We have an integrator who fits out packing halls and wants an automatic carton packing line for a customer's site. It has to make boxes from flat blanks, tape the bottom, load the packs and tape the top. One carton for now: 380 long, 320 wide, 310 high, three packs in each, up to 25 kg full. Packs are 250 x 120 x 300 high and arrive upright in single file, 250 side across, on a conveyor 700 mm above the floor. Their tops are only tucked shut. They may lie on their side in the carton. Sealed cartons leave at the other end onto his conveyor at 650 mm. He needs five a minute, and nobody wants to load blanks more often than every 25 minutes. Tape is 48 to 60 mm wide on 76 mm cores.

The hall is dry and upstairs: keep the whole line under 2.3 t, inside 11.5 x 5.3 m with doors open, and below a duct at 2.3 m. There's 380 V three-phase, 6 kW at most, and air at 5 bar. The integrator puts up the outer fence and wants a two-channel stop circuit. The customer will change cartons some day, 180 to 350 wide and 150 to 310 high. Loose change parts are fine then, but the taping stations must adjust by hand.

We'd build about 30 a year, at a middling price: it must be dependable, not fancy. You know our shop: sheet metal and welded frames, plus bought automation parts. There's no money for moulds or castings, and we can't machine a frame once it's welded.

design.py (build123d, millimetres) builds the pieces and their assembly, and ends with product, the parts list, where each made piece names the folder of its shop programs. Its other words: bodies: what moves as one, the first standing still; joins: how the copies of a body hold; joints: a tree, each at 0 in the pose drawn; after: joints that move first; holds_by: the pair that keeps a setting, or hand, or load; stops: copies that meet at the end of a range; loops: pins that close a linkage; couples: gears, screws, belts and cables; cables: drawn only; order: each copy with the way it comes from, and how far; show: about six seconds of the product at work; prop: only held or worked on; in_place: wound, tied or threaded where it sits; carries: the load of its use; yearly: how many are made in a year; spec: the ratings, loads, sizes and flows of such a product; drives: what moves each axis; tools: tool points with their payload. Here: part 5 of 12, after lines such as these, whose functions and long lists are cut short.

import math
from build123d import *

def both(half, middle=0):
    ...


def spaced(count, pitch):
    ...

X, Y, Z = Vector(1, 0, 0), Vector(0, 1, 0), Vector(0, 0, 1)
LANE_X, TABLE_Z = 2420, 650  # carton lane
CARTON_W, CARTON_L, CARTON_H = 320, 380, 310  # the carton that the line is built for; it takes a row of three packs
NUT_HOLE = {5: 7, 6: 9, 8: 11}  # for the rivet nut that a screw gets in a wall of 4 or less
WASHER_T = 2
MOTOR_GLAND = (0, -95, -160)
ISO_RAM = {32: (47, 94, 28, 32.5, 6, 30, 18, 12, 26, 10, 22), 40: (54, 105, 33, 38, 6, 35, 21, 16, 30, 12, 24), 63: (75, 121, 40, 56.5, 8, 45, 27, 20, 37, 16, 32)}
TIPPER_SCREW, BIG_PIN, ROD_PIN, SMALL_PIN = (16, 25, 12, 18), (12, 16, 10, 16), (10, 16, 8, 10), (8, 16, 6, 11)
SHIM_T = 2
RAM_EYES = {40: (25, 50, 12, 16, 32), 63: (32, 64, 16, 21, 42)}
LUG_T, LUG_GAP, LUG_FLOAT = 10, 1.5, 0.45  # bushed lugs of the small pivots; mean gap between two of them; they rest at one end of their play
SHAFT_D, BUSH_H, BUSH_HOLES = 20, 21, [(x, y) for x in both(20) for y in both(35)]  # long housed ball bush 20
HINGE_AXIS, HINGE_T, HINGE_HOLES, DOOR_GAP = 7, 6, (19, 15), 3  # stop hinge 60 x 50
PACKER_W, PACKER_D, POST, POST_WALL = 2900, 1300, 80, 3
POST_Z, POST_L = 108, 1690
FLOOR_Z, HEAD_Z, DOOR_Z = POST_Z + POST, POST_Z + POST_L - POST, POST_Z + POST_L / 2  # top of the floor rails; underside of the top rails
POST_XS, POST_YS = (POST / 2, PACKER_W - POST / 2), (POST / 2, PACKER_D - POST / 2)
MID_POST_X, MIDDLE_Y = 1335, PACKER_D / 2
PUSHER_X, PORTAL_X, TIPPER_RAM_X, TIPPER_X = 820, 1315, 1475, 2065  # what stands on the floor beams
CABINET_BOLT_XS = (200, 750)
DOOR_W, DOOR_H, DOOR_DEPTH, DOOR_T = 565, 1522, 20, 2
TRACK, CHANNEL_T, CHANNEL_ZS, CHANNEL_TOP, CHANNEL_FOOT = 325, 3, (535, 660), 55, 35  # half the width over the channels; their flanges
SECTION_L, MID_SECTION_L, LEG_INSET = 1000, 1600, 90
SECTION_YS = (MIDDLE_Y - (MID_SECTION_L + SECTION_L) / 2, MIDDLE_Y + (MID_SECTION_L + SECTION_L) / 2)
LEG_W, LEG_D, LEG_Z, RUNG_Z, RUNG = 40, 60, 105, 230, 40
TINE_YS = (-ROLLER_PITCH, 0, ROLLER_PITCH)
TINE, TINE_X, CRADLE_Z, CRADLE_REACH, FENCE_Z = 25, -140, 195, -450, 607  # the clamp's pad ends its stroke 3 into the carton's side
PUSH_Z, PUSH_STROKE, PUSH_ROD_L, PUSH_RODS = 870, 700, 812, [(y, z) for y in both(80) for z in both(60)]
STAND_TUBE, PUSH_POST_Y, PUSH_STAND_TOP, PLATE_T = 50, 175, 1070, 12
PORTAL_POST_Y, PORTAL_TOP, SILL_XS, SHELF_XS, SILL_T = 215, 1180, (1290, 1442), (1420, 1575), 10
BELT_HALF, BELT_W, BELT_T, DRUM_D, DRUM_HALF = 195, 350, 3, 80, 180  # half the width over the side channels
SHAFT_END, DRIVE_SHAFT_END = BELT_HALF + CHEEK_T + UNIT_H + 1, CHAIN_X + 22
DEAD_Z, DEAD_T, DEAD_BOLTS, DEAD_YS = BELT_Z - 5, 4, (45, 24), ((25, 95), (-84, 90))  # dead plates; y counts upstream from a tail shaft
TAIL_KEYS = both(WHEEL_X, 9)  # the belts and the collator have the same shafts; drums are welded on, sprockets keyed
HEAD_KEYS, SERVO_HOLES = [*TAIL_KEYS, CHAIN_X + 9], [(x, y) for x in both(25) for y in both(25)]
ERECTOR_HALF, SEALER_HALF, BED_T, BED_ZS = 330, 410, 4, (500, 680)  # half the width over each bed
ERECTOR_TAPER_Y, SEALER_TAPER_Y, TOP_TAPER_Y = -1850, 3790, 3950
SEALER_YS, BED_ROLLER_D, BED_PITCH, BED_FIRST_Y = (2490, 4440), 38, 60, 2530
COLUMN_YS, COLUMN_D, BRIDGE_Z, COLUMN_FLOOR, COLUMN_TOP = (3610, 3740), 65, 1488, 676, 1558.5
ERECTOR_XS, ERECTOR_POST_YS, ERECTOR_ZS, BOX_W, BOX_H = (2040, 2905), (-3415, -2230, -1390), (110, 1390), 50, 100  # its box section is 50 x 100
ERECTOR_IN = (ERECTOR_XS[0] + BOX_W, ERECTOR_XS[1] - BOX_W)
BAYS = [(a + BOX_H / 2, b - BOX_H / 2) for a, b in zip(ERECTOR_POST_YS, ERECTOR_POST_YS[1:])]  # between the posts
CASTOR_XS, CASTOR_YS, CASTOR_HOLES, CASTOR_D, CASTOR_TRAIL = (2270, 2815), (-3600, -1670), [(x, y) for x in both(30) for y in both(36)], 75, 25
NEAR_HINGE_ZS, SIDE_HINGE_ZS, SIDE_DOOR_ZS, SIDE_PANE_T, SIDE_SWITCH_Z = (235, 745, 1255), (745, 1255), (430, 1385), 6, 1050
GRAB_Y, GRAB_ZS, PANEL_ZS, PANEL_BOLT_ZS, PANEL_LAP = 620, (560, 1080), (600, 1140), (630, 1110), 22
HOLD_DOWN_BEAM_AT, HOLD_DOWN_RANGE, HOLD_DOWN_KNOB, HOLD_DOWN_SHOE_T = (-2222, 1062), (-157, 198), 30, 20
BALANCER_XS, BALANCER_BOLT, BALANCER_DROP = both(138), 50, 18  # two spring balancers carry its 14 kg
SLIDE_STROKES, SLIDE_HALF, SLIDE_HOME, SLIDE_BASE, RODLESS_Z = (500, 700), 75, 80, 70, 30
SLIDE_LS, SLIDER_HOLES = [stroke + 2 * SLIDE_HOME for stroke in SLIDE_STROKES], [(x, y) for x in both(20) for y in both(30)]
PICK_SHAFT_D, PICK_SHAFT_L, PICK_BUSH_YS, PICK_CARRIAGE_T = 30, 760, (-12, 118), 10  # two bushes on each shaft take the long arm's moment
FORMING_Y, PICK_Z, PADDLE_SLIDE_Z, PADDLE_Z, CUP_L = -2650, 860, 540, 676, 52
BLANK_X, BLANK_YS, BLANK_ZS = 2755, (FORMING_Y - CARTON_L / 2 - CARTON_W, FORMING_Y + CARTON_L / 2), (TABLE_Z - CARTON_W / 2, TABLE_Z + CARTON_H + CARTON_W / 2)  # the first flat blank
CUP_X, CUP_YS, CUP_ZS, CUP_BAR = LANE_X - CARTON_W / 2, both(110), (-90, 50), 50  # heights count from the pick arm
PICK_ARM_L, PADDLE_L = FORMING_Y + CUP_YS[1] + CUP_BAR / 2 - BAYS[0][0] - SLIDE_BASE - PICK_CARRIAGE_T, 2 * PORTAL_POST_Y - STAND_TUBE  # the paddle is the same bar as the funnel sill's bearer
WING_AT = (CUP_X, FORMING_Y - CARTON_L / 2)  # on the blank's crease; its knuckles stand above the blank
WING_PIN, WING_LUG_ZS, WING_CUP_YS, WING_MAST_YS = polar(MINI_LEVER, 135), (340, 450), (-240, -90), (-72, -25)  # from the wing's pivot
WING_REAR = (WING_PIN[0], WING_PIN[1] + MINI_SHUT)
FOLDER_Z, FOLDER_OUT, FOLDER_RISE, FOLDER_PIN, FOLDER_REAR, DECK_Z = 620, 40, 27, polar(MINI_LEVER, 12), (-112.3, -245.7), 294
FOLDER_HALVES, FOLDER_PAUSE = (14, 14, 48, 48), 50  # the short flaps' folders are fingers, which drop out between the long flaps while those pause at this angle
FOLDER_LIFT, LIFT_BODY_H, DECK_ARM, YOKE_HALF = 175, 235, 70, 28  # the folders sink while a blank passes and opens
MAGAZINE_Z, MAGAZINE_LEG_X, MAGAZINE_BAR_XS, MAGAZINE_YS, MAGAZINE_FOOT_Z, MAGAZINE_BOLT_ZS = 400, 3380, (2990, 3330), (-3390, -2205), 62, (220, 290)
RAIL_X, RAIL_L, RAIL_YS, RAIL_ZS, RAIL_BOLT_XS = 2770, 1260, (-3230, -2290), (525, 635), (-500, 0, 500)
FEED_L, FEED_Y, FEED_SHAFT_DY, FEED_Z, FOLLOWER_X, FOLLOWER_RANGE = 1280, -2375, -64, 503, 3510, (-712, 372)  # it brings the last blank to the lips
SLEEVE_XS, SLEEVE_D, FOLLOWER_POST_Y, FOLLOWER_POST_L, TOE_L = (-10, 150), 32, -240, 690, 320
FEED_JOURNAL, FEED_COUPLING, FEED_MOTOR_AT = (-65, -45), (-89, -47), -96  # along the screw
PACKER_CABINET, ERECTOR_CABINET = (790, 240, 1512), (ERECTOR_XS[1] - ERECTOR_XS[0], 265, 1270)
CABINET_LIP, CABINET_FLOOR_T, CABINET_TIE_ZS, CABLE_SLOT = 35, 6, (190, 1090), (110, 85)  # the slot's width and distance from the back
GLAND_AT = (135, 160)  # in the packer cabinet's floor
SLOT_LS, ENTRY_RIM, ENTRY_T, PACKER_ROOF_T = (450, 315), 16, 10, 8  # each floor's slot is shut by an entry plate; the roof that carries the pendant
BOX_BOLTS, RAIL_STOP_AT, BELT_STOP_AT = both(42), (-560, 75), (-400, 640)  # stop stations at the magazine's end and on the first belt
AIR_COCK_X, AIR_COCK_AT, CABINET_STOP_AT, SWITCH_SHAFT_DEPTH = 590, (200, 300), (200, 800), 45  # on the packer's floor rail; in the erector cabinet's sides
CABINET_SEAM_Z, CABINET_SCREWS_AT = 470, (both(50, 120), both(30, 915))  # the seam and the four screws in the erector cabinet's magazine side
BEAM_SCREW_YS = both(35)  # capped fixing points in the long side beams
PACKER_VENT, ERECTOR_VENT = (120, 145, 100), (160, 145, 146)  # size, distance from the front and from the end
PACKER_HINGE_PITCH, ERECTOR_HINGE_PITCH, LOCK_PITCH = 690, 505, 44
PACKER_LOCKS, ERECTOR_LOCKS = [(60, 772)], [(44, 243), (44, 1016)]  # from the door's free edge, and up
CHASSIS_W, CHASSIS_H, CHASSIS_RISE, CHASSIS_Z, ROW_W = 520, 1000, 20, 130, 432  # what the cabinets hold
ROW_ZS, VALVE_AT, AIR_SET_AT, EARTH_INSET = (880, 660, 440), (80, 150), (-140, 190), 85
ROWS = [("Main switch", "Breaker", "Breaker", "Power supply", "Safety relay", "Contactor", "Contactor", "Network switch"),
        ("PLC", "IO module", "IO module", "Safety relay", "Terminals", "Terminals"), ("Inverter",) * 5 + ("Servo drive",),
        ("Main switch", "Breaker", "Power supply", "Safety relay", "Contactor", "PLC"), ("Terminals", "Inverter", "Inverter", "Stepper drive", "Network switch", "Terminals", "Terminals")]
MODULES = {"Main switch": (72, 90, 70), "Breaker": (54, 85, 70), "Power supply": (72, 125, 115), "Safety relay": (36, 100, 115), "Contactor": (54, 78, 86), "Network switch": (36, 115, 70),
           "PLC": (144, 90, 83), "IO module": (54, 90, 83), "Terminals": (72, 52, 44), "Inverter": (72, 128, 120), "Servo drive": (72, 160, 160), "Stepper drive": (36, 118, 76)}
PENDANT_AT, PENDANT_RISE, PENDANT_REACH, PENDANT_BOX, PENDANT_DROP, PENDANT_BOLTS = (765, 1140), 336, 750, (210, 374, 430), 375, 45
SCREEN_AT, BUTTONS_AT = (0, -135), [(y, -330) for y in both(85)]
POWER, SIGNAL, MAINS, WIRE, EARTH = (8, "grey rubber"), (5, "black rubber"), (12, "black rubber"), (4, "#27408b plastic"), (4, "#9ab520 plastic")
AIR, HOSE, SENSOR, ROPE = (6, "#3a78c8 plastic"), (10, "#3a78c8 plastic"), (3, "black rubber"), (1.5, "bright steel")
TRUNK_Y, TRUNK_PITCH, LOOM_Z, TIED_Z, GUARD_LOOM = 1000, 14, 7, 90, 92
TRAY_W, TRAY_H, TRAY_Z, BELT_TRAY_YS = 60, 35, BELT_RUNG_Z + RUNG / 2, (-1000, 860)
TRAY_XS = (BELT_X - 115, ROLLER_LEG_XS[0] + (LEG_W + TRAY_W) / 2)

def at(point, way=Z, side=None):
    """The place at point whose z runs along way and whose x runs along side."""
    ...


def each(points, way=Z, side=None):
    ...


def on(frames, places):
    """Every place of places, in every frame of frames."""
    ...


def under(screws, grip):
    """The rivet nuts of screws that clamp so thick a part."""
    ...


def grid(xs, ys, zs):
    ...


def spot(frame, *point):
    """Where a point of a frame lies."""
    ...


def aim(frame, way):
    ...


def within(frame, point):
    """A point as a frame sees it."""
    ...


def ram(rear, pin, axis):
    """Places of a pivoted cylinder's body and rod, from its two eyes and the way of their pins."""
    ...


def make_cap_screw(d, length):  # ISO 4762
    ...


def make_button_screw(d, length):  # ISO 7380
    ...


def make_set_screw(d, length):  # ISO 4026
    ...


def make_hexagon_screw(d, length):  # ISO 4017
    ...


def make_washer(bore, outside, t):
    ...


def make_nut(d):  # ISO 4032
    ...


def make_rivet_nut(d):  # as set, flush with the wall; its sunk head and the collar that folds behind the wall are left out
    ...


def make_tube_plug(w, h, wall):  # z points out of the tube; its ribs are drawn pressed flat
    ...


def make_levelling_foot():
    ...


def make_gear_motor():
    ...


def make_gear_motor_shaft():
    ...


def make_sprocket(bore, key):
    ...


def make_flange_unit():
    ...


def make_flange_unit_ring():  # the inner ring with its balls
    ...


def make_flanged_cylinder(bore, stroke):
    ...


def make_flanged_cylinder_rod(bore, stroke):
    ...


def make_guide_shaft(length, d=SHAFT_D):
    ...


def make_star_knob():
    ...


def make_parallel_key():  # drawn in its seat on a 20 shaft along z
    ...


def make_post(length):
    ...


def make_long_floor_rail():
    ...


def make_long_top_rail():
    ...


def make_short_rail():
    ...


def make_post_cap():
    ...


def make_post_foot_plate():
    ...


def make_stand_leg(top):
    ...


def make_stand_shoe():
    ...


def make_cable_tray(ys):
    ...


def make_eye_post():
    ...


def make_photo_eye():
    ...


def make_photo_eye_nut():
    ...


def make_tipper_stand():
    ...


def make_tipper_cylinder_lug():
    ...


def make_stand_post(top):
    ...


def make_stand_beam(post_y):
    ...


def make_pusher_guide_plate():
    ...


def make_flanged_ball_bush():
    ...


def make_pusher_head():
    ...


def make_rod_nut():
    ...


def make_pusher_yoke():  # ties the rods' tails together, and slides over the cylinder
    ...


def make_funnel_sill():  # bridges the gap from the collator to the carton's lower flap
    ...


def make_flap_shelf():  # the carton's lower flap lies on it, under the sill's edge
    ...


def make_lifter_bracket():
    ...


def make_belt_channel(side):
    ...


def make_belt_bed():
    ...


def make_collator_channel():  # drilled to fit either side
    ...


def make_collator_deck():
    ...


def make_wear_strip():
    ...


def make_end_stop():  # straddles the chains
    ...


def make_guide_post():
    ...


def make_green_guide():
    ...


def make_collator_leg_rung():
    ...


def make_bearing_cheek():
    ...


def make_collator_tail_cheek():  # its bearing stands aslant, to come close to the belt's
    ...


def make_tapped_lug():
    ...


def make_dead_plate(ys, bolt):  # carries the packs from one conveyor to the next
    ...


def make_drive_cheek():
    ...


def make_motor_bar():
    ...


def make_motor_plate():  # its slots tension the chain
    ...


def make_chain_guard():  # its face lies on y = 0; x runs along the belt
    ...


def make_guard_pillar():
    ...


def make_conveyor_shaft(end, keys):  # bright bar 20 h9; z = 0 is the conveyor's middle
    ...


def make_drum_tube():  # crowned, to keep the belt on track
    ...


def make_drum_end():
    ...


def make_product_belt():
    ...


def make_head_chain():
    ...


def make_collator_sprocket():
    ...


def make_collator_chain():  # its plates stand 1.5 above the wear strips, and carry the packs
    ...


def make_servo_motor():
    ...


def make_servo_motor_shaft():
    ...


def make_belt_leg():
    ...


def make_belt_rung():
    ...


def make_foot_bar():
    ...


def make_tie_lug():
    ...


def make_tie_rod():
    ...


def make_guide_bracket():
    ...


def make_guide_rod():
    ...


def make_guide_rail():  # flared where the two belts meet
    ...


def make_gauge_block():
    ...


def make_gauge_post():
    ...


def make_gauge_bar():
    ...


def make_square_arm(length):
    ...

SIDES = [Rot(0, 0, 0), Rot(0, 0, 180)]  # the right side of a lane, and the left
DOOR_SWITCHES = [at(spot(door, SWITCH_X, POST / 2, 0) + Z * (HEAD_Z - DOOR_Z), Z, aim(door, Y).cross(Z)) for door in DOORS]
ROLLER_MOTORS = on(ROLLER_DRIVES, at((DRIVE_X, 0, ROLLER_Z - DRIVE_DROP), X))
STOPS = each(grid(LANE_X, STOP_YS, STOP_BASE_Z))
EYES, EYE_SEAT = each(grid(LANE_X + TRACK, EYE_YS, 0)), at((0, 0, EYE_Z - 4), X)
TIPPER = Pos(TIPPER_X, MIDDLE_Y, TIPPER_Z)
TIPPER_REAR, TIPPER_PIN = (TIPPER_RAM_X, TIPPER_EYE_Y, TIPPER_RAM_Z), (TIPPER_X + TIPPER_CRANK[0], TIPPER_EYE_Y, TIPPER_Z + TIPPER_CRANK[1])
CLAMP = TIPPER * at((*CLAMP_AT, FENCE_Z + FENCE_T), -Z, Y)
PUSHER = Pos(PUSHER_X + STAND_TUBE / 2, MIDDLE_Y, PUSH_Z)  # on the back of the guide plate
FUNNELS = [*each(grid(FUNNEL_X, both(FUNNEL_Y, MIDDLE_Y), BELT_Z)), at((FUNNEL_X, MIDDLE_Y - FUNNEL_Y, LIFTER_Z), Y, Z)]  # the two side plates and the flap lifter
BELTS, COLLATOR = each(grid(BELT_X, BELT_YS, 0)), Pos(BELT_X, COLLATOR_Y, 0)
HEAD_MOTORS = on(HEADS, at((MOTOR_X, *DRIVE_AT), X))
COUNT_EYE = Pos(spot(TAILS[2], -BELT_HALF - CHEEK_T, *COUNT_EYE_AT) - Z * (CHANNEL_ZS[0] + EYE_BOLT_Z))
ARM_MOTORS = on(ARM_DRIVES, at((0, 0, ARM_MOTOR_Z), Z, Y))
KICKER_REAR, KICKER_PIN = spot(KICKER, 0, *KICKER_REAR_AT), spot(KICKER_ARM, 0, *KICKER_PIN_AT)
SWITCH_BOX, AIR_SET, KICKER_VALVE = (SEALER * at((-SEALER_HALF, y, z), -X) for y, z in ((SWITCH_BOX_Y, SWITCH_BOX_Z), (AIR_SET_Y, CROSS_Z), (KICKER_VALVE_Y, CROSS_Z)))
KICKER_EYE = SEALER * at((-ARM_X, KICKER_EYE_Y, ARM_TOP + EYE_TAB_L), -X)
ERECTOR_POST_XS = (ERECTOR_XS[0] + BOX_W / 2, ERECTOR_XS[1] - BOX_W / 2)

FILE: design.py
LOW_BEAMS, TOP_BEAM = each(grid(ERECTOR_POST_XS, sum(BAYS[0]) / 2, ERECTOR_ZS[0] + BOX_H / 2)), Pos(ERECTOR_POST_XS[1], sum(BAYS[0]) / 2, ERECTOR_ZS[1] - BOX_H / 2 - 2)
BEAM_SCREWS = on([LOW_BEAMS[1], TOP_BEAM], each(grid(BOX_W / 2, BEAM_SCREW_YS, 0), X))
ERECTOR_MIDDLE = sum(ERECTOR_XS) / 2
CASTORS = each(grid(CASTOR_XS, CASTOR_YS, ERECTOR_ZS[0]))
SIDE_DOOR = at((ERECTOR_XS[1], BAYS[1][1] - DOOR_GAP, 0), -Z, -Y)  # as the packer's doors: x toward the free edge, y inward
SIDE_HINGES = on(SIDE_DOOR, each(grid(-DOOR_GAP / 2, 0, [-z for z in SIDE_HINGE_ZS])))
SPARE_HINGES = each(grid(ERECTOR_XS[1], BAYS[0][0] + DOOR_GAP / 2, NEAR_HINGE_ZS) + grid(ERECTOR_XS[1], ERECTOR_POST_YS[1] - 18, SIDE_HINGE_ZS), Z, Y)
SIDE_SWITCH = at((ERECTOR_XS[1] - SIDE_PANE_T - 20, BAYS[1][0], SIDE_SWITCH_Z), -Y, Z)
PANEL_BOLT_YS = [(a + PANEL_LAP, b - PANEL_LAP) for a, b in zip(ERECTOR_POST_YS, ERECTOR_POST_YS[1:])]
# Each slide at its carriage: y is the way it goes, z points to its base
SLIDES = [at((CUP_X - CUP_L - 8 - RUNG / 2, BAYS[0][0] + SLIDE_BASE, PICK_Z), -Y, -Z), at((ERECTOR_XS[0] + SLIDE_BASE, BLANK_YS[0] - 40, PADDLE_SLIDE_Z), -X, Z)]
PICK_BUSHES, PADDLE_BUSHES = on(SLIDES[0], each(grid(both(SLIDE_HALF), PICK_BUSH_YS, 0))), on(SLIDES[1], each(grid(both(SLIDE_HALF), 0, 0)))
# y points outward; each far end is welded a shim's thickness beyond its shafts
SLIDE_ENDS = [place * at((0, y, 0), Z, X * side) for place, length in zip(SLIDES, (PICK_SHAFT_L, SLIDE_LS[1])) for y, side in ((-SLIDE_HOME - 5, -1), (length - SLIDE_HOME + SHIM_T + 5, 1))]
PICK_BRACKET = SLIDES[0] * Pos(0, SLIDE_LS[0] - SLIDE_HOME + SHIM_T + 5, 0)
SLIDE_RODS = [(x, BUSH_H) for x in both(SLIDE_HALF)] + [(0, RODLESS_Z)]
PICK_END_SCREWS = [end * at((x, 5, RODLESS_Z), Y) for end, (x, _) in zip([SLIDE_ENDS[0]] * 3 + [SLIDE_ENDS[1]] * 2 + [PICK_BRACKET], SLIDE_RODS * 2)]
SLIDE_SCREWS = PICK_END_SCREWS + on(SLIDE_ENDS[2:], each([(x, 5, z) for x, z in SLIDE_RODS], Y))
CUP_PLATE, WING = Pos(CUP_X - CUP_L, FORMING_Y, PICK_Z), Pos(*WING_AT, PICK_Z)
WING_EYES = [spot(WING, *eye_at, WING_LUG_ZS[1] + LUG_T - LUG_GAP + LUG_FLOAT + SMALL_PIN[1] / 2) for eye_at in (WING_REAR, WING_PIN)]
WING_PIVOTS = [WING * Pos(0, 0, WING_LUG_ZS[1] - LUG_GAP), WING * at((0, 0, WING_LUG_ZS[0] + LUG_GAP), -Z)]
# Each folder's axis: x points to the carton's middle; the short flaps' come first
FOLDERS = [Pos(LANE_X, FORMING_Y, FOLDER_Z) * Rot(0, 0, turn) * Pos(-size / 2 - FOLDER_OUT, 0, 0) for turn, size in ((90, CARTON_L), (270, CARTON_L), (0, CARTON_W), (180, CARTON_W))]
FOLDER_LIFT_AT = at((LANE_X, FORMING_Y, ERECTOR_ZS[0]), Z, Y)
FOLDER_FLAPS = on(FOLDERS, Rot(0, 90, 0))
FOLDER_PIVOTS = [folder * at((0, side * half, 0), Y * side) for folder, half in zip(FOLDERS, FOLDER_HALVES) for side in (-1, 1)]
FOLDER_LUG_YS = [half + LUG_GAP + LUG_T / 2 for half in FOLDER_HALVES]
FOLDER_EYE_YS = [-y - (LUG_T + ROD_PIN[1]) / 2 for y in FOLDER_LUG_YS]
FOLDER_RAMS = [(spot(folder, FOLDER_REAR[0], y, FOLDER_REAR[1]), spot(flap, FOLDER_PIN[0], y, FOLDER_PIN[1]), aim(folder, -Y)) for folder, flap, y in zip(FOLDERS, FOLDER_FLAPS, FOLDER_EYE_YS)]
HOLD_DOWN = Pos(0, *HOLD_DOWN_BEAM_AT)
HOLD_DOWN_KNOBS = on(HOLD_DOWN, each(grid((ERECTOR_IN[0] + HOLD_DOWN_KNOB, ERECTOR_IN[1] - HOLD_DOWN_KNOB), -BOX_W / 2 - HOLD_DOWN_SHOE_T - 8, 0), -Y))
BALANCERS = each(grid([LANE_X + x for x in BALANCER_XS], ERECTOR_POST_YS[1] + BOX_W / 2, ERECTOR_ZS[1] - BOX_W / 2 - 2))
BALANCER_SCREWS = on(BALANCERS, each(grid(both(BALANCER_BOLT), 3, 0), Y))
SKIDS = on(Pos(LANE_X, ERECTOR_TAPER_Y, 0), SIDES)
MAGAZINE_LEGS = each(grid(MAGAZINE_LEG_X, MAGAZINE_YS, 0))
RAILS = [Pos(RAIL_X + RAIL_L / 2, y, RAIL_ZS[0]) * side for y, side in zip(RAIL_YS, SIDES)]
BLANK_EYE = at((BLANK_X + 1, RAIL_YS[0], RAIL_ZS[0] - BOX_W / 2), -Y, -Z)  # the feed runs until it sees a blank at the lips
FEED_AXIS, FOLLOWER = at((RAIL_X, FEED_Y, FEED_Z), X), Pos(FOLLOWER_X, FEED_Y, FEED_Z)
FEED_STOPS = on(FOLLOWER, each(grid((FOLLOWER_RANGE[0] + SLEEVE_XS[0] - 7, FOLLOWER_RANGE[1] + SLEEVE_XS[1] + 7), FEED_SHAFT_DY, 0), X))
FEED_BEARING, FEED_NUT = FEED_AXIS * Pos(0, 0, FEED_L + 10), FOLLOWER * at((-PLATE_T / 2, 0, 0), X)
FRONT_FEED_BEARING, FEED_MOTOR = FEED_AXIS * at((0, 0, -10), -Z, -X), FEED_AXIS * Pos(0, 0, FEED_MOTOR_AT)

CABINETS = [at((POST + PACKER_CABINET[0], PACKER_D, FLOOR_Z), Z, -X), Pos(ERECTOR_XS[0], BAYS[0][0] - BOX_H - ERECTOR_CABINET[1], ERECTOR_ZS[0])]
CABINET_DATA = list(zip(CABINETS, (PACKER_CABINET, ERECTOR_CABINET), (PACKER_VENT, ERECTOR_VENT), (PACKER_HINGE_PITCH, ERECTOR_HINGE_PITCH), (PACKER_LOCKS, ERECTOR_LOCKS)))
# The side with the fan at its top comes first; the other is drawn alike, upside down
CABINET_SIDES = [cabinet * at((w * (side < 0), 0, (h + CABINET_FLOOR_T - 2) / 2), Z * side, X * side) for (cabinet, (w, _, h), *_), first in zip(CABINET_DATA, (1, -1)) for side in (first, -first)]
VENTS = [place * at((0, vent[1], end * ((size[2] - CABINET_FLOOR_T - 2) / 2 - vent[2])), -X) for place, (_, size, vent, *_), end in zip(CABINET_SIDES, CABINET_DATA[:1] * 2 + CABINET_DATA[1:] * 2, (1, 1, -1, -1))]
CABINET_DOORS = [cabinet * at((w - CABINET_LIP - DOOR_GAP, 0, (h + CABINET_FLOOR_T - 2) / 2), -Z, -X) for cabinet, (w, _, h), *_ in CABINET_DATA]
CABINET_HINGES = [door * Pos(-DOOR_GAP / 2, 0, z) for door, data in zip(CABINET_DOORS, CABINET_DATA) for z in spaced(3, data[3])]
LOCKS = [cabinet * at((CABINET_LIP + DOOR_GAP + x, DOOR_T, z), Y, -X) for cabinet, *_, locks in CABINET_DATA for x, z in locks]
CHASSIS = [cabinet * Pos(w / 2, d - 2 - CHASSIS_RISE, CHASSIS_Z) for cabinet, (w, d, _), *_ in CABINET_DATA]  # on its face, at its foot
ROW_PLACES = [chassis * at((0, 0, z), -Y) for chassis, zs in zip(CHASSIS, (ROW_ZS, ROW_ZS[:2])) for z in zs]
MODULE_PLACES = {kind: [place * Pos(sum(MODULES[m][0] for m in row[:k]) + MODULES[kind][0] / 2 - ROW_W / 2, 0, 0) for place, row in zip(ROW_PLACES, ROWS) for k, m in enumerate(row) if m == kind] for kind in MODULES}

ROW_ENDS = on(ROW_PLACES, each(grid(both(ROW_W / 2 + 6), 0, 0)))
VALVES, CABINET_AIR_SETS = on(CHASSIS, at((VALVE_AT[0], 0, VALVE_AT[1]), -Y)), on(CHASSIS, at((AIR_SET_AT[0], 0, AIR_SET_AT[1]), -Y, -X))
EARTH_STUDS = [cabinet * at((w - EARTH_INSET, y, CHASSIS_Z + ROW_ZS[1]), way) for cabinet, (w, d, _), *_ in CABINET_DATA for y, way in ((d - 2, -Y), (DOOR_T, Y))]  # on each back and door
EJECTOR = CHASSIS[1] * at((VALVE_AT[0], 0, ROW_ZS[2]), -Y)
SWITCH_HANDLES = [MODULE_PLACES["Main switch"][0] * Pos(0, 0, PACKER_CABINET[1] - 2 - CHASSIS_RISE), at((ERECTOR_XS[0], *tuple(spot(MODULE_PLACES["Main switch"][1], 0, 0, SWITCH_SHAFT_DEPTH))[1:]), -X)]
CABINET_STOP = CABINETS[1] * at((ERECTOR_CABINET[0], *CABINET_STOP_AT), X)
CABINET_SEAM = within(CABINET_SIDES[2], spot(CABINETS[1], 0, 0, CABINET_SEAM_Z)).Z
CABINET_SCREWS = on(CABINETS[1], each(grid(ERECTOR_CABINET[0], *CABINET_SCREWS_AT), X))
HINGE_SIDE_HOLES = [(d, within(CABINET_SIDES[2], place.position)) for d, places in ((22.5, [CABINET_STOP]), (NUT_HOLE[5], CABINET_SCREWS)) for place in places]
# y points down in these four
STOP_BOXES = [RAILS[1] * at((RAIL_STOP_AT[0], 0, RAIL_STOP_AT[1]), -Y, -X), BELTS[0] * at((-BELT_HALF, *BELT_STOP_AT), -X)]
AIR_COCKS = [at((AIR_COCK_X, PACKER_D, POST_Z + POST / 2), Y), CABINETS[1] * at((0, *AIR_COCK_AT), -X)]
BOX_SCREWS = on(STOP_BOXES + AIR_COCKS, each(grid(BOX_BOLTS, 0, 4)))
SWITCH_SIDE_HOLES = [(d, within(CABINET_SIDES[3], place.position)) for d, places in ((22.5, SWITCH_HANDLES[1:]), (NUT_HOLE[5], under(BOX_SCREWS[-2:], 4))) for place in places]
ENTRY_PLATES = [cabinet * Pos(w / 2, d - CABLE_SLOT[1], CABINET_FLOOR_T) for cabinet, (w, d, _), *_ in CABINET_DATA]
CABINET_TIES = each(grid(CABINET_BOLT_XS, POST_YS[1], HEAD_Z), -Z)
PENDANT = Pos(*PENDANT_AT, FLOOR_Z + PACKER_CABINET[2] + PACKER_ROOF_T - 4)
PENDANT_TOP = PENDANT * Pos(0, PENDANT_REACH, PENDANT_RISE - PENDANT_DROP)
PENDANT_FACE = PENDANT_TOP * at((-PENDANT_BOX[0] / 2, 0, 0), -X, -Y)


# ======== Cables and air tubes
def lead(kind, *corners):
    """A cable in straight runs, bent at each corner; a corner is a point of the frame, or a body and its point."""
    d, finish = kind
    bodies, points = zip(*[c if isinstance(c[0], str) else ("frame", c) for c in (tuple(c) for c in corners)])
    points = [Vector(p) for p in points]
    ways = [(b - a).normalized() for a, b in zip(points, points[1:])]
    through = [(bodies[0], points[0], ways[0])]
    for body, p, before, after in zip(bodies[1:], points[1:], ways, ways[1:]):
        through += [(body, p - before * 3.6 * d, before), (body, p + after * 3.6 * d, after)]
    through.append((bodies[-1], points[-1], ways[-1]))
    return {"d": d, "finish": finish, "through": [[body, [round(v, 2) for v in p], [round(v, 4) for v in way]] for body, p, way in through]}


def floor_run(start, end, lane, z=TIED_Z):
    """Down from start, along a lane under the frame, and up to end."""
    (a, b, _), (c, d, _), y = start, end, lane
    return [start, (a, b, z), *([(a, y, z), (c, y, z)] if abs(a - c) > 60 else []), (c, d, z), end]


def tray_run(start, lane, tray, k, y):
    """From the packer's cabinet into the k-th place of the belts' (0) or the rollers' (1) trays, and along it to y."""
    x, z = TRAY_XS[tray] + spaced(4, 12)[k], TRAY_Z + 9
    return [*floor_run(start, (x, -60 if y < 0 else PACKER_D + 60, z), lane), Vector(x, y, z)]


def piped(*corners):
    """An actuator's air tube, and the lead of its reed switches tied along it."""
    bodies, points = zip(*[c if isinstance(c[0], str) else ("frame", c) for c in (tuple(c) for c in corners)])
    points, beside = [Vector(p) for p in points], Vector(3.3, 3.3, -3.3)
    first, last = ((a - b).normalized() for a, b in (points[:2], points[-2:]))
    shifts = [beside - first * beside.dot(first), *[beside] * (len(points) - 2), beside - last * beside.dot(last)]
    return lead(AIR, *corners), lead(SENSOR, *[(body, p + shift) for body, p, shift in zip(bodies, points, shifts)])


def trunk(k):
    return TRUNK_Y - k * TRUNK_PITCH


def outlet(kind, k):
    """The terminals under a drive."""
    return spot(MODULE_PLACES[kind][k], 0, -MODULES[kind][1] / 2, min(90, MODULES[kind][2] - 28))


def front(kind, k, x, drop):
    """From a module's front, down behind the door and back over the floor's slot."""
    place = MODULE_PLACES[kind][k]
    level = drop - place.position.Z
    return [spot(place, x, 0, MODULES[kind][2]), spot(place, x, 0, 178), spot(place, x, level, 178), spot(place, x, level, 80)]


def port(cabinet, k):
    return spot(VALVES[cabinet], spaced(8, 18)[k], -45, 21)


def motor_leads():
    glands = [spot(motor, *MOTOR_GLAND) for motor in (*HEAD_MOTORS[:2], *ROLLER_MOTORS)]
    for k, gland in enumerate(glands[:4]):
        *run, end = tray_run(outlet("Inverter", k), trunk(k), k // 2, min(k + 2, 3), gland.Y)
        over = [end + Z * 70, end + Vector(90, 0, 70)] if k > 1 else []  # the tray's rim
        yield lead(POWER, *run, end, *over, ([end, *over][-1].X, gland.Y, gland.Z), gland)
    yield lead(POWER, *floor_run(outlet("Inverter", 4), glands[4] - X * 125, trunk(4)), glands[4])
    for k, z in enumerate((-140, -215)):  # the servo's power and encoder
        yield lead((POWER, SIGNAL)[k], *floor_run(outlet("Servo drive", 0) + X * 20 * k, spot(HEAD_MOTORS[2], 0, -60, z), trunk(-1 - k)))
    for k, motor in enumerate(ARM_MOTORS):
        gland = spot(motor, *MOTOR_GLAND)
        source, y = outlet("Inverter", 5 + k) if k < 2 else spot(SWITCH_BOX, 40 * k, 102.5, 55), gland.Y - 100 - k * TRUNK_PITCH
        z, low = BED_ZS[0] - 8 - k * TRUNK_PITCH, gland.Z - 100  # the sealer's run under its bed, and end in a loop that follows the arm
        below = [source, (source.X, source.Y, z), (source.X, y, z), (gland.X, y, z), (gland.X, y, low), (f"arm {k + 1}", (gland.X, gland.Y, low))]
        yield lead(POWER, *(floor_run(source, gland, y)[:-1] if k < 2 else below), (f"arm {k + 1}", gland))
    source, encoder = front("Stepper drive", 0, 0, 290), spot(FEED_MOTOR, 0, -28.5, -60)
    yield lead(POWER, *source[:-1], *floor_run(source[-1], encoder, -2500))


def erector_run(start, k, end):
    *run, last = tray_run(start, trunk(16 + k), 1, k, SECTION_YS[0] - SECTION_L / 2)
    return [*run, *floor_run(last, end, -1900 - k * TRUNK_PITCH, TIED_Z - 28)]


def sealer_run(start, k, end):
    *run, last = tray_run(start, trunk(19 + k), 1, k, SECTION_YS[1] + SECTION_L / 2)
    z = TRAY_Z - 90
    return [*run, last, (last.X, last.Y, z), (last.X, end.Y, z), (end.X, end.Y, z), end]


def supply_leads():
    inlet, to_erector, to_sealer, at_erector = front("Main switch", 0, 22, 400), front("Terminals", 0, 0, 400), front("Terminals", 1, 0, 400), front("Main switch", 1, 20, 290)
    x, y, _ = spot(CABINETS[0], *GLAND_AT, 0)
    z = inlet[-1].Z
    yield lead(MAINS, *inlet[:-1], (x, inlet[-2].Y, z), (x, y, z), (x, y, LOOM_Z), (x, PACKER_D + 100, LOOM_Z))
    at_erector[-1] += X * 30
    yield lead(MAINS, *to_erector[:-1], *erector_run(to_erector[-1], 0, at_erector[-1]), *at_erector[-2::-1])
    yield lead(MAINS, *to_sealer[:-1], *sealer_run(to_sealer[-1], 0, spot(SWITCH_BOX, -80, 102.5, 55)))
    for k, (kind, first, second, x) in enumerate((("Safety relay", 0, 2, 10), ("Network switch", 0, 1, 0))):
        start, end = front(kind, first, x, 340), front(kind, second, x, 270)
        yield lead(SIGNAL, *start[:-1], *erector_run(start[-1], k + 1, end[-1]), *end[-2::-1])
    start = front("Safety relay", 0, -10, 340)
    yield lead(SIGNAL, *start[:-1], *sealer_run(start[-1], 1, spot(SWITCH_BOX, -110, 102.5, 55)))


def terminal(module, end, x):
    """A module's upper (1) or lower (-1) terminals."""
    kind, k = module
    return spot(MODULE_PLACES[kind][k], x, end * MODULES[kind][1] / 2, 16)


def panel_wire(first, second, lane=0):
    """Over the modules of one row, or down to a lower row; by the chassis's edge if another lies between."""
    upper, lower = (MODULE_PLACES[kind][k] for kind, k in (first, second))
    drop, rise = upper.position.Z - lower.position.Z, 100 + 6 * lane
    a, b = terminal(first, -1 if drop else 1, 10 - 5 * lane), terminal(second, 1, 5 * lane - 10)
    if abs(a.X - b.X) < 30 and drop < 300:
        return lead(WIRE, a, (a.X, a.Y, b.Z))
    z, edge = lower.position.Z + rise, CHASSIS[a.Y < 0].position.X + CHASSIS_W / 2 - 10
    around = [(a.X, a.Y, upper.position.Z - rise), (edge, a.Y, upper.position.Z - rise), (edge, a.Y, z)] if drop > 300 else [(a.X, a.Y, z)]
    return lead(WIRE, a, *around, (b.X, b.Y, z), b)


def panel_wires():
    drives = [[("Inverter", k) for k in range(4, -1, -1)], [("Inverter", 6), ("Inverter", 5)]]
    chains = [[("Main switch", 0), ("Breaker", 0), ("Contactor", 0), ("Contactor", 1), ("Servo drive", 0), *drives[0]],
              [("Main switch", 0), ("Breaker", 1), ("Terminals", 0), ("Terminals", 1)],
              [("Breaker", 1), ("Power supply", 0), ("Network switch", 0), ("PLC", 0)],
              [("Power supply", 0), ("Safety relay", 0), ("Contactor", 0), ("Safety relay", 1)],
              [("Main switch", 1), ("Breaker", 2), ("Contactor", 2), *drives[1]],
              [("Breaker", 2), ("Power supply", 1), ("PLC", 1), ("Network switch", 1)],
              [("Power supply", 1), ("Safety relay", 2), ("Contactor", 2), ("Stepper drive", 0)],
              [("Safety relay", 0), ("Contactor", 1)], [("IO module", 0), ("Inverter", 0)], [("PLC", 1), ("Inverter", 6)], [("PLC", 1), ("Stepper drive", 0)]]
    for k, chain in enumerate(chains):
        yield from (panel_wire(a, b, k % 4) for a, b in zip(chain, chain[1:]))
    yield lead(WIRE, spot(VALVES[1], 27, 55, 40), spot(EJECTOR, 27, -24, 40))  # its valve and vacuum switch
    for k, (fan, valves, air_set) in enumerate(zip(VENTS[::2], VALVES, CABINET_AIR_SETS)):
        a, hub = terminal(("Power supply", k), 1, 25), spot(fan, 0, 0, -28)
        yield lead(WIRE, a, (a.X, a.Y, hub.Z), (a.X, hub.Y, hub.Z), hub)
        for j, (module, end) in enumerate(((("PLC", k), spot(valves, 9, 55, 45)), (("Safety relay", k + 1), spot(air_set, 30, -60, 45)))):
            a, edge = terminal(module, -1, 12), spot(CHASSIS[k], (CHASSIS_W / 2 - 10) * (1 - 2 * j), 0, 0).X
            high, low = a.Z - 30, end.Z + 40 + 8 * j
            yield lead(WIRE, a, (a.X, a.Y, high), (edge, a.Y, high), (edge, a.Y, low + 30), (edge, end.Y, low), (end.X, end.Y, low), end)
        a, (back, door) = spot(MODULE_PLACES["Terminals"][1 + 3 * k], 36, 0, 30), (spot(stud, 0, 0, 16) for stud in EARTH_STUDS[2 * k:2 * k + 2])
        inward, leaf = (door - back).normalized(), f"cabinet door {k + 1}"
        yield lead(EARTH, a, (back.X, a.Y, a.Z), back)
        yield lead(EARTH, back, back + inward * 50, back + inward * 50 - Z * 120, (leaf, door - inward * 50 - Z * 120), (leaf, door - inward * 50), (leaf, door))


def sealer_leads():
    a, b, z = spot(SWITCH_BOX, 0, 102.5, 90), spot(AIR_SET, 30, -45, 58), BED_ZS[0] - 60
    yield lead(SIGNAL, a, (a.X, a.Y, z), (a.X, b.Y + 70, z), (a.X, b.Y + 70, b.Z + 6), (a.X, b.Y, b.Z + 6), b + Z * 6)
    a, b, z = spot(SWITCH_BOX, -20, 102.5, 30), spot(KICKER_VALVE, -55, 11, 30), BED_ZS[0] - 70
    yield lead(SIGNAL, a, (a.X, a.Y, z), (a.X, b.Y, z), b)
    a, b, z = spot(SWITCH_BOX, -40, 102.5, 18), spot(KICKER_EYE, 0, 0, 36), BED_ZS[0] - 80
    x, y = LANE_X - SEALER_HALF + 42, BED_FIRST_Y + 3.5 * BED_PITCH  # up between two rollers
    yield lead(SIGNAL, a, (a.X, a.Y, z), (a.X, y, z), (x, y, z), (x, y, b.Z), ("arm 4", b - X * 25), ("arm 4", b))


def signal_leads():
    start, screen = spot(MODULE_PLACES["Network switch"][0], 0, 57.5, 30), spot(PENDANT_FACE, *SCREEN_AT, -35)
    x, y, top = *PENDANT_AT, PENDANT.position.Z + PENDANT_RISE
    yield lead(POWER, start, (start.X, start.Y, 1500), (x, y, 1500), *[("pendant", p) for p in ((x, y, top), (x, y + PENDANT_REACH, top), (x, y + PENDANT_REACH, screen.Z), screen)])
    start, (first, second) = terminal(("Safety relay", 0), 1, 12), (spot(PENDANT_FACE, *button, -45) for button in BUTTONS_AT)
    x, far = x + 10, y + PENDANT_REACH
    inside = ((x, y, top), (x, far, top), (x, far, first.Z), (x, first.Y, first.Z), first)
    yield lead(SIGNAL, start, (start.X, start.Y, 1470), (x, y, 1470), *[("pendant", p) for p in inside])
    yield lead(SIGNAL, *[("pendant", p - Z * 6) for p in (first, first + X * 25, second + X * 25, second)])
    source, switch = front("Safety relay", 2, 0, 290), spot(SIDE_SWITCH, -20, 12, -7)
    yield lead(SIGNAL, *source[:-1], *floor_run(source[-1], switch - X * 30, -2120), switch)
    for k, (place, lane, out) in enumerate(zip((*EYES, COUNT_EYE), (5, 6, 15), (25, 25, 40))):
        source, eye_end = front("IO module", min(k, 1), 15 * (k == 2), 360), spot(place * EYE_SEAT, 0, 0, 36)
        yield lead(SIGNAL, *source[:-1], *floor_run(source[-1], eye_end + X * out, trunk(lane)), eye_end)
    source, eye_end = front("PLC", 1, -60, 290), spot(BLANK_EYE, 0, 0, 36)
    yield lead(SIGNAL, *source[:-1], *floor_run(source[-1], eye_end - Y * 25, -3380), eye_end)
    # The erector's two stops, and the first belt's
    start, button = spot(MODULE_PLACES["Safety relay"][2], 0, 25, MODULES["Safety relay"][2]), spot(CABINET_STOP, 0, 0, -45)
    x, y = button.X - 25, start.Y - 45
    yield lead(SIGNAL, start, (start.X, y, start.Z), (x, y, start.Z), (x, y, button.Z), (x, button.Y, button.Z), button)
    source, (magazine, belt) = front("Safety relay", 2, -10, 290), (spot(box, 0, 34, 26) for box in STOP_BOXES)
    x, z = ERECTOR_XS[1] + 25, RAIL_ZS[0] - 30
    yield lead(SIGNAL, *source[:-1], *floor_run(source[-1], (x, magazine.Y, z), -2450), (magazine.X, magazine.Y, z), magazine)
    source, z = front("Safety relay", 0, -16, 340), TRAY_Z + 70
    *run, end = tray_run(source[-1], trunk(21), 0, 0, belt.Y)
    yield lead(SIGNAL, *source[:-1], *run, end, (end.X, end.Y, z), (belt.X, belt.Y, z), belt)
    # The door switches in series, round the inside of the top rails
    near, far, left, right, z = GUARD_LOOM + 20, PACKER_D - GUARD_LOOM, GUARD_LOOM + 20, PACKER_W - GUARD_LOOM, HEAD_Z - 7
    plug = lambda k, x: [spot(DOOR_SWITCHES[k], x, 12, -7), spot(DOOR_SWITCHES[k], x, (left if k in (2, 3, 4) else GUARD_LOOM) - POST / 2, -7)]
    source = front("Safety relay", 1, 0, 360)
    yield lead(SIGNAL, *source[:-1], *floor_run(source[-1], (left, TRUNK_Y + 45, z), trunk(7)), *plug(3, 20)[::-1])
    for a, corners, b in ((3, [], 2), (2, [(left, near, z)], 4), (4, [(right, near, z)], 0), (0, [], 1), (1, [(right, far, z)], 5)):
        yield lead(SIGNAL, *plug(a, -20), *corners, *plug(b, 20)[::-1])


def air_leads():
    rear = spot(PUSHER, 16.5 - ISO_RAM[40][1] - PUSH_STROKE + 6, 0, 34)
    yield from piped(*floor_run(port(0, 0), (PUSHER_X - 55, MIDDLE_Y + 250, rear.Z), trunk(-3)), (PUSHER_X - 55, MIDDLE_Y, rear.Z), rear)
    tipper = spot(ram(TIPPER_REAR, TIPPER_PIN, Y)[0], -6, 44, RAM_EYES[63][0] + 20)
    yield from piped(*floor_run(port(0, 1), tipper + Vector(30, -70, 0), trunk(8)), ("tipper cylinder", tipper))
    for k, (funnel, side) in enumerate(zip(FUNNELS, (-1, 1))):
        yield from piped(*floor_run(port(0, 2 + k), spot(funnel, 18, side * 70, -SILL_T - 32), trunk(9 + k)), spot(funnel, 18, side * 24, -SILL_T - 32))
    lifter = spot(FUNNELS[2], 0, 0, -SILL_T - 60)
    yield from piped(*floor_run(port(0, 7), lifter - Y * 30, trunk(11)), lifter)
    for k, stop in enumerate(STOPS):
        yield from piped(*floor_run(port(0, 4 + k), spot(stop, 100, 50, 15), trunk(13 + k)), spot(stop, 100, 0, 15), spot(stop, 68, 0, 15))
    # The clamp's tube goes round an arm's hub and follows it through the comb; it rises before the fence, short of the chain case
    arm, beside, back, rise = TINE_YS[0], TINE_YS[0] - 19, TINE_X + TINE + 6, FENCE_Z - 24
    fitting = within(TIPPER, spot(CLAMP, -6, 30, -14))
    tine = [("tipper", spot(TIPPER, *p)) for p in ((32, arm, -20), (32, arm, 24), (-75, arm, 175), (back, arm, 250), (back, beside, rise), (fitting.X, beside, rise), (fitting.X, beside, fitting.Z), fitting)]
    yield from piped(*floor_run(port(0, 6), spot(TIPPER, -75, arm, -150), trunk(12)), *tine)
    for k, (folder, eyes) in enumerate(zip(FOLDERS, FOLDER_RAMS)):
        fitting, inside = spot(ram(*eyes)[0], 5, -22, 21), spot(folder, 120, -120, DECK_Z + 35 - FOLDER_Z)
        beside = fitting + aim(folder, -Y) * 50
        yield from piped(*floor_run(port(1, k), inside, -3100 - k * TRUNK_PITCH)[:-1], *[("folder lift", p) for p in (inside, (beside.X, beside.Y, inside.Z), beside)], (f"folder {k + 1} cylinder", fitting))
    fitting = spot(FOLDER_LIFT_AT, 68, 0, LIFT_BODY_H - 18)
    yield from piped(*floor_run(port(1, 7), fitting + Vector(60, 30, 0), -3086)[:-1], (fitting.X, fitting.Y + 30, TIED_Z), fitting + Y * 30, fitting)
    pick, paddle = spot(SLIDES[0], 27, 15 - SLIDE_HOME, RODLESS_Z - 6), spot(SLIDES[1], 0, 15 - SLIDE_HOME, RODLESS_Z - 33)
    yield from piped(*floor_run(port(1, 4), pick + Vector(60, 0, -230), -3400), pick + Vector(0, 45, -130), pick + Y * 45, pick)
    yield from piped(*floor_run(port(1, 5), paddle + X * 30, -3330), paddle)
    wing, cup, x = spot(ram(*WING_EYES, -Z)[0], 0, -26, 21), spot(CUP_PLATE, 11, CUP_YS[1], CUP_ZS[1] + 20), CUP_X - 105
    to_wing, to_cup = [(x, -3200, 1080), (x, wing.Y, 1080), (x, wing.Y, wing.Z)], [(x + 10, -3200, 980), (x + 10, cup.Y, 980), (cup.X, cup.Y, 980)]
    for source, along, end in (([port(1, 6)], to_wing, ("wing cylinder", wing)), ([spot(EJECTOR, 0, 0, 50), spot(EJECTOR, 0, 0, 100)], to_cup, ("pick", cup))):
        x = source[-1].X
        run = [*source[:-1], *floor_run(source[-1], (x, -3440, 1250), 0), (x, -3250, 1250), *[("pick", p) for p in along], end]
        yield from piped(*run) if along is to_wing else [lead(AIR, *run)]
    source, kicker = spot(KICKER_VALVE, 0, 0, 45), spot(ram(KICKER_REAR, KICKER_PIN, -X)[0], 0, 39, RAM_EYES[40][0] + 16.5)
    behind = [(source.X - 38, source.Y, 760), (source.X - 38, COLUMN_YS[1] + 25, 760), (source.X - 38, COLUMN_YS[1] + 25, 1300)]
    inside = [("sealer head", (LANE_X - x, y, 1125)) for x, y in ((60, COLUMN_YS[1] + 25), (0, COLUMN_YS[1] + 25), (0, kicker.Y))]
    arch = ("sealer head", (inside[0][1][0], *behind[-1][1:]))  # slack for the head's travel
    yield from piped(source, source - X * 38, *behind, arch, *inside, ("kicker cylinder", kicker))


def air_supply():
    """A hose from the works' main through a lockable valve to each air set, and on to its valves."""
    for chassis, valves, air_set, cock in zip(CHASSIS, VALVES, CABINET_AIR_SETS, AIR_COCKS):
        inlet, below = spot(air_set, 70, 0, 43), spot(chassis, -100, -43, TIED_Z - 15 - chassis.position.Z)
        feed, main = (spot(cock, x, 20, 20) for x in both(15))
        yield lead(HOSE, main, (main.X, main.Y, LOOM_Z), Vector(main.X, main.Y, LOOM_Z) + aim(cock, Z) * 70)
        yield lead(HOSE, inlet, *[spot(chassis, x, -43, z) for x, z in ((-255, AIR_SET_AT[1]), (-255, -20), (-100, -20))], below, (feed.X, feed.Y, below.Z), feed)
        yield lead(HOSE, spot(air_set, -70, 15, 30), spot(valves, -72, 25, 20))
    inlet = spot(AIR_SET, 70, 0, 43)
    yield lead(HOSE, inlet, inlet + Y * 45, (inlet.X, inlet.Y + 45, LOOM_Z), (inlet.X - 60, inlet.Y + 45, LOOM_Z))
    yield lead(HOSE, spot(AIR_SET, -70, 0, 33), spot(KICKER_VALVE, 40, 0, 33))
    source, ejector = spot(VALVES[1], 72, 10, 20), spot(EJECTOR, 68, 0, 30)
    yield lead(AIR, source, source + X * 50, (source.X + 50, ejector.Y, ejector.Z), ejector)


def balancer_ropes():
    for balancer in BALANCERS:
        top = spot(balancer, 0, 11, -BALANCER_DROP - 46)
        yield lead(ROPE, top, ("hold-down", (top.X, top.Y, HOLD_DOWN_BEAM_AT[1] + 22)))


CABLES = [*motor_leads(), *supply_leads(), *panel_wires(), *sealer_leads(), *signal_leads(), *air_leads(), *air_supply(), *balancer_ropes()]


if __name__ == "__main__":
    corner_post = make_post(POST_L)
    long_floor_rail = make_long_floor_rail()
    short_rail = make_short_rail()
    middle_post = make_post(HEAD_Z - FLOOR_Z)
    long_top_rail = make_long_top_rail()
    post_cap = make_post_cap()
    post_foot_plate = make_post_foot_plate()
    tipper_stand = make_tipper_stand()
    tipper_cylinder_lug = make_tipper_cylinder_lug()
    pusher_post = make_stand_post(PUSH_STAND_TOP)
    pusher_beam = make_stand_beam(PUSH_POST_Y)
    pusher_guide_plate = make_pusher_guide_plate()
    portal_post = make_stand_post(PORTAL_TOP)
    portal_beam = make_stand_beam(PORTAL_POST_Y)
    square_bar = make_square_arm(PADDLE_L)
    funnel_sill = make_funnel_sill()
    flap_shelf = make_flap_shelf()
    lifter_bracket = make_lifter_bracket()
    lock_nut = make_nut(16)
    levelling_foot = make_levelling_foot()
    stand_leg = make_stand_leg(CHANNEL_ZS[0])
    collator_leg_rung = make_collator_leg_rung()
    stand_shoe = make_stand_shoe()
    rivet_nut_m6 = make_rivet_nut(6)
    button_screw_m6x20 = make_button_screw(6, 20)
    collator_deck = make_collator_deck()
    collator_channel = make_collator_channel()
    wear_strip = make_wear_strip()
    button_screw_m5x12 = make_button_screw(5, 12)
    head_shaft = make_conveyor_shaft(DRIVE_SHAFT_END, HEAD_KEYS)
    tail_shaft = make_conveyor_shaft(SHAFT_END, TAIL_KEYS)
    parallel_key = make_parallel_key()
    collator_sprocket = make_collator_sprocket()
    set_screw_m6x8 = make_set_screw(6, 8)
    foot_bar = make_foot_bar()
    belt_leg = make_belt_leg()
    belt_rung = make_belt_rung()
    tie_lug = make_tie_lug()
    tie_rod = make_tie_rod()
    belt_cable_tray = make_cable_tray(BELT_TRAY_YS)
    tube_plug_40 = make_tube_plug(RUNG, RUNG, 3)
    belt_bed = make_belt_bed()
    right_belt_channel = make_belt_channel(1)
    left_belt_channel = make_belt_channel(-1)
    drum_tube = make_drum_tube()
    drum_end = make_drum_end()
    flange_unit = make_flange_unit()
    flange_unit_ring = make_flange_unit_ring()
    bearing_cheek = make_bearing_cheek()
    cap_screw_m10x25 = make_cap_screw(10, 25)
    drive_cheek = make_drive_cheek()
    motor_bar = make_motor_bar()
    motor_plate = make_motor_plate()
    collator_tail_cheek = make_collator_tail_cheek()
    tapped_lug = make_tapped_lug()
    nut_m6 = make_nut(6)
    hexagon_screw_m6x35 = make_hexagon_screw(6, 35)
    product_belt = make_product_belt()
    collator_chain = make_collator_chain()
    gear_motor = make_gear_motor()
    gear_motor_shaft = make_gear_motor_shaft()
    servo_motor = make_servo_motor()
    servo_motor_shaft = make_servo_motor_shaft()
    thick_washer = make_washer(8.4, 19, WASHER_T)
    button_screw_m8x20 = make_button_screw(8, 20)
    motor_sprocket = make_sprocket(15, 5)
    shaft_sprocket = make_sprocket(20, 6)
    head_chain = make_head_chain()
    guard_pillar = make_guard_pillar()
    belt_chain_guard = make_chain_guard()
    collator_chain_guard = belt_chain_guard
    button_screw_m6x12 = make_button_screw(6, 12)
    belt_dead_plate = make_dead_plate(DEAD_YS[0], DEAD_BOLTS[0])
    collator_dead_plate = make_dead_plate(DEAD_YS[1], DEAD_BOLTS[1])
    guide_bracket = make_guide_bracket()
    button_screw_m6x16 = make_button_screw(6, 16)
    guide_rod = make_guide_rod()
    guide_rail = make_guide_rail()
    star_knob = make_star_knob()
    gauge_block = make_gauge_block()
    gauge_bar = make_gauge_bar()
    cap_screw_m6x55 = make_cap_screw(6, 55)
    gauge_post = make_gauge_post()
    guide_post = make_guide_post()
    rivet_nut_m5 = make_rivet_nut(5)
    green_guide = make_green_guide()
    end_stop = make_end_stop()
    button_screw_m5x16 = make_button_screw(5, 16)
    eye_post = make_eye_post()
    photo_eye = make_photo_eye()
    photo_eye_nut = make_photo_eye_nut()
    flanged_ball_bush = make_flanged_ball_bush()
    pusher_cylinder = make_flanged_cylinder(40, PUSH_STROKE)
    pusher_cylinder_rod = make_flanged_cylinder_rod(40, PUSH_STROKE)
    pusher_head = make_pusher_head()
    rod_nut = make_rod_nut()
    guide_shaft = make_guide_shaft(PUSH_ROD_L)
    pusher_yoke = make_pusher_yoke()
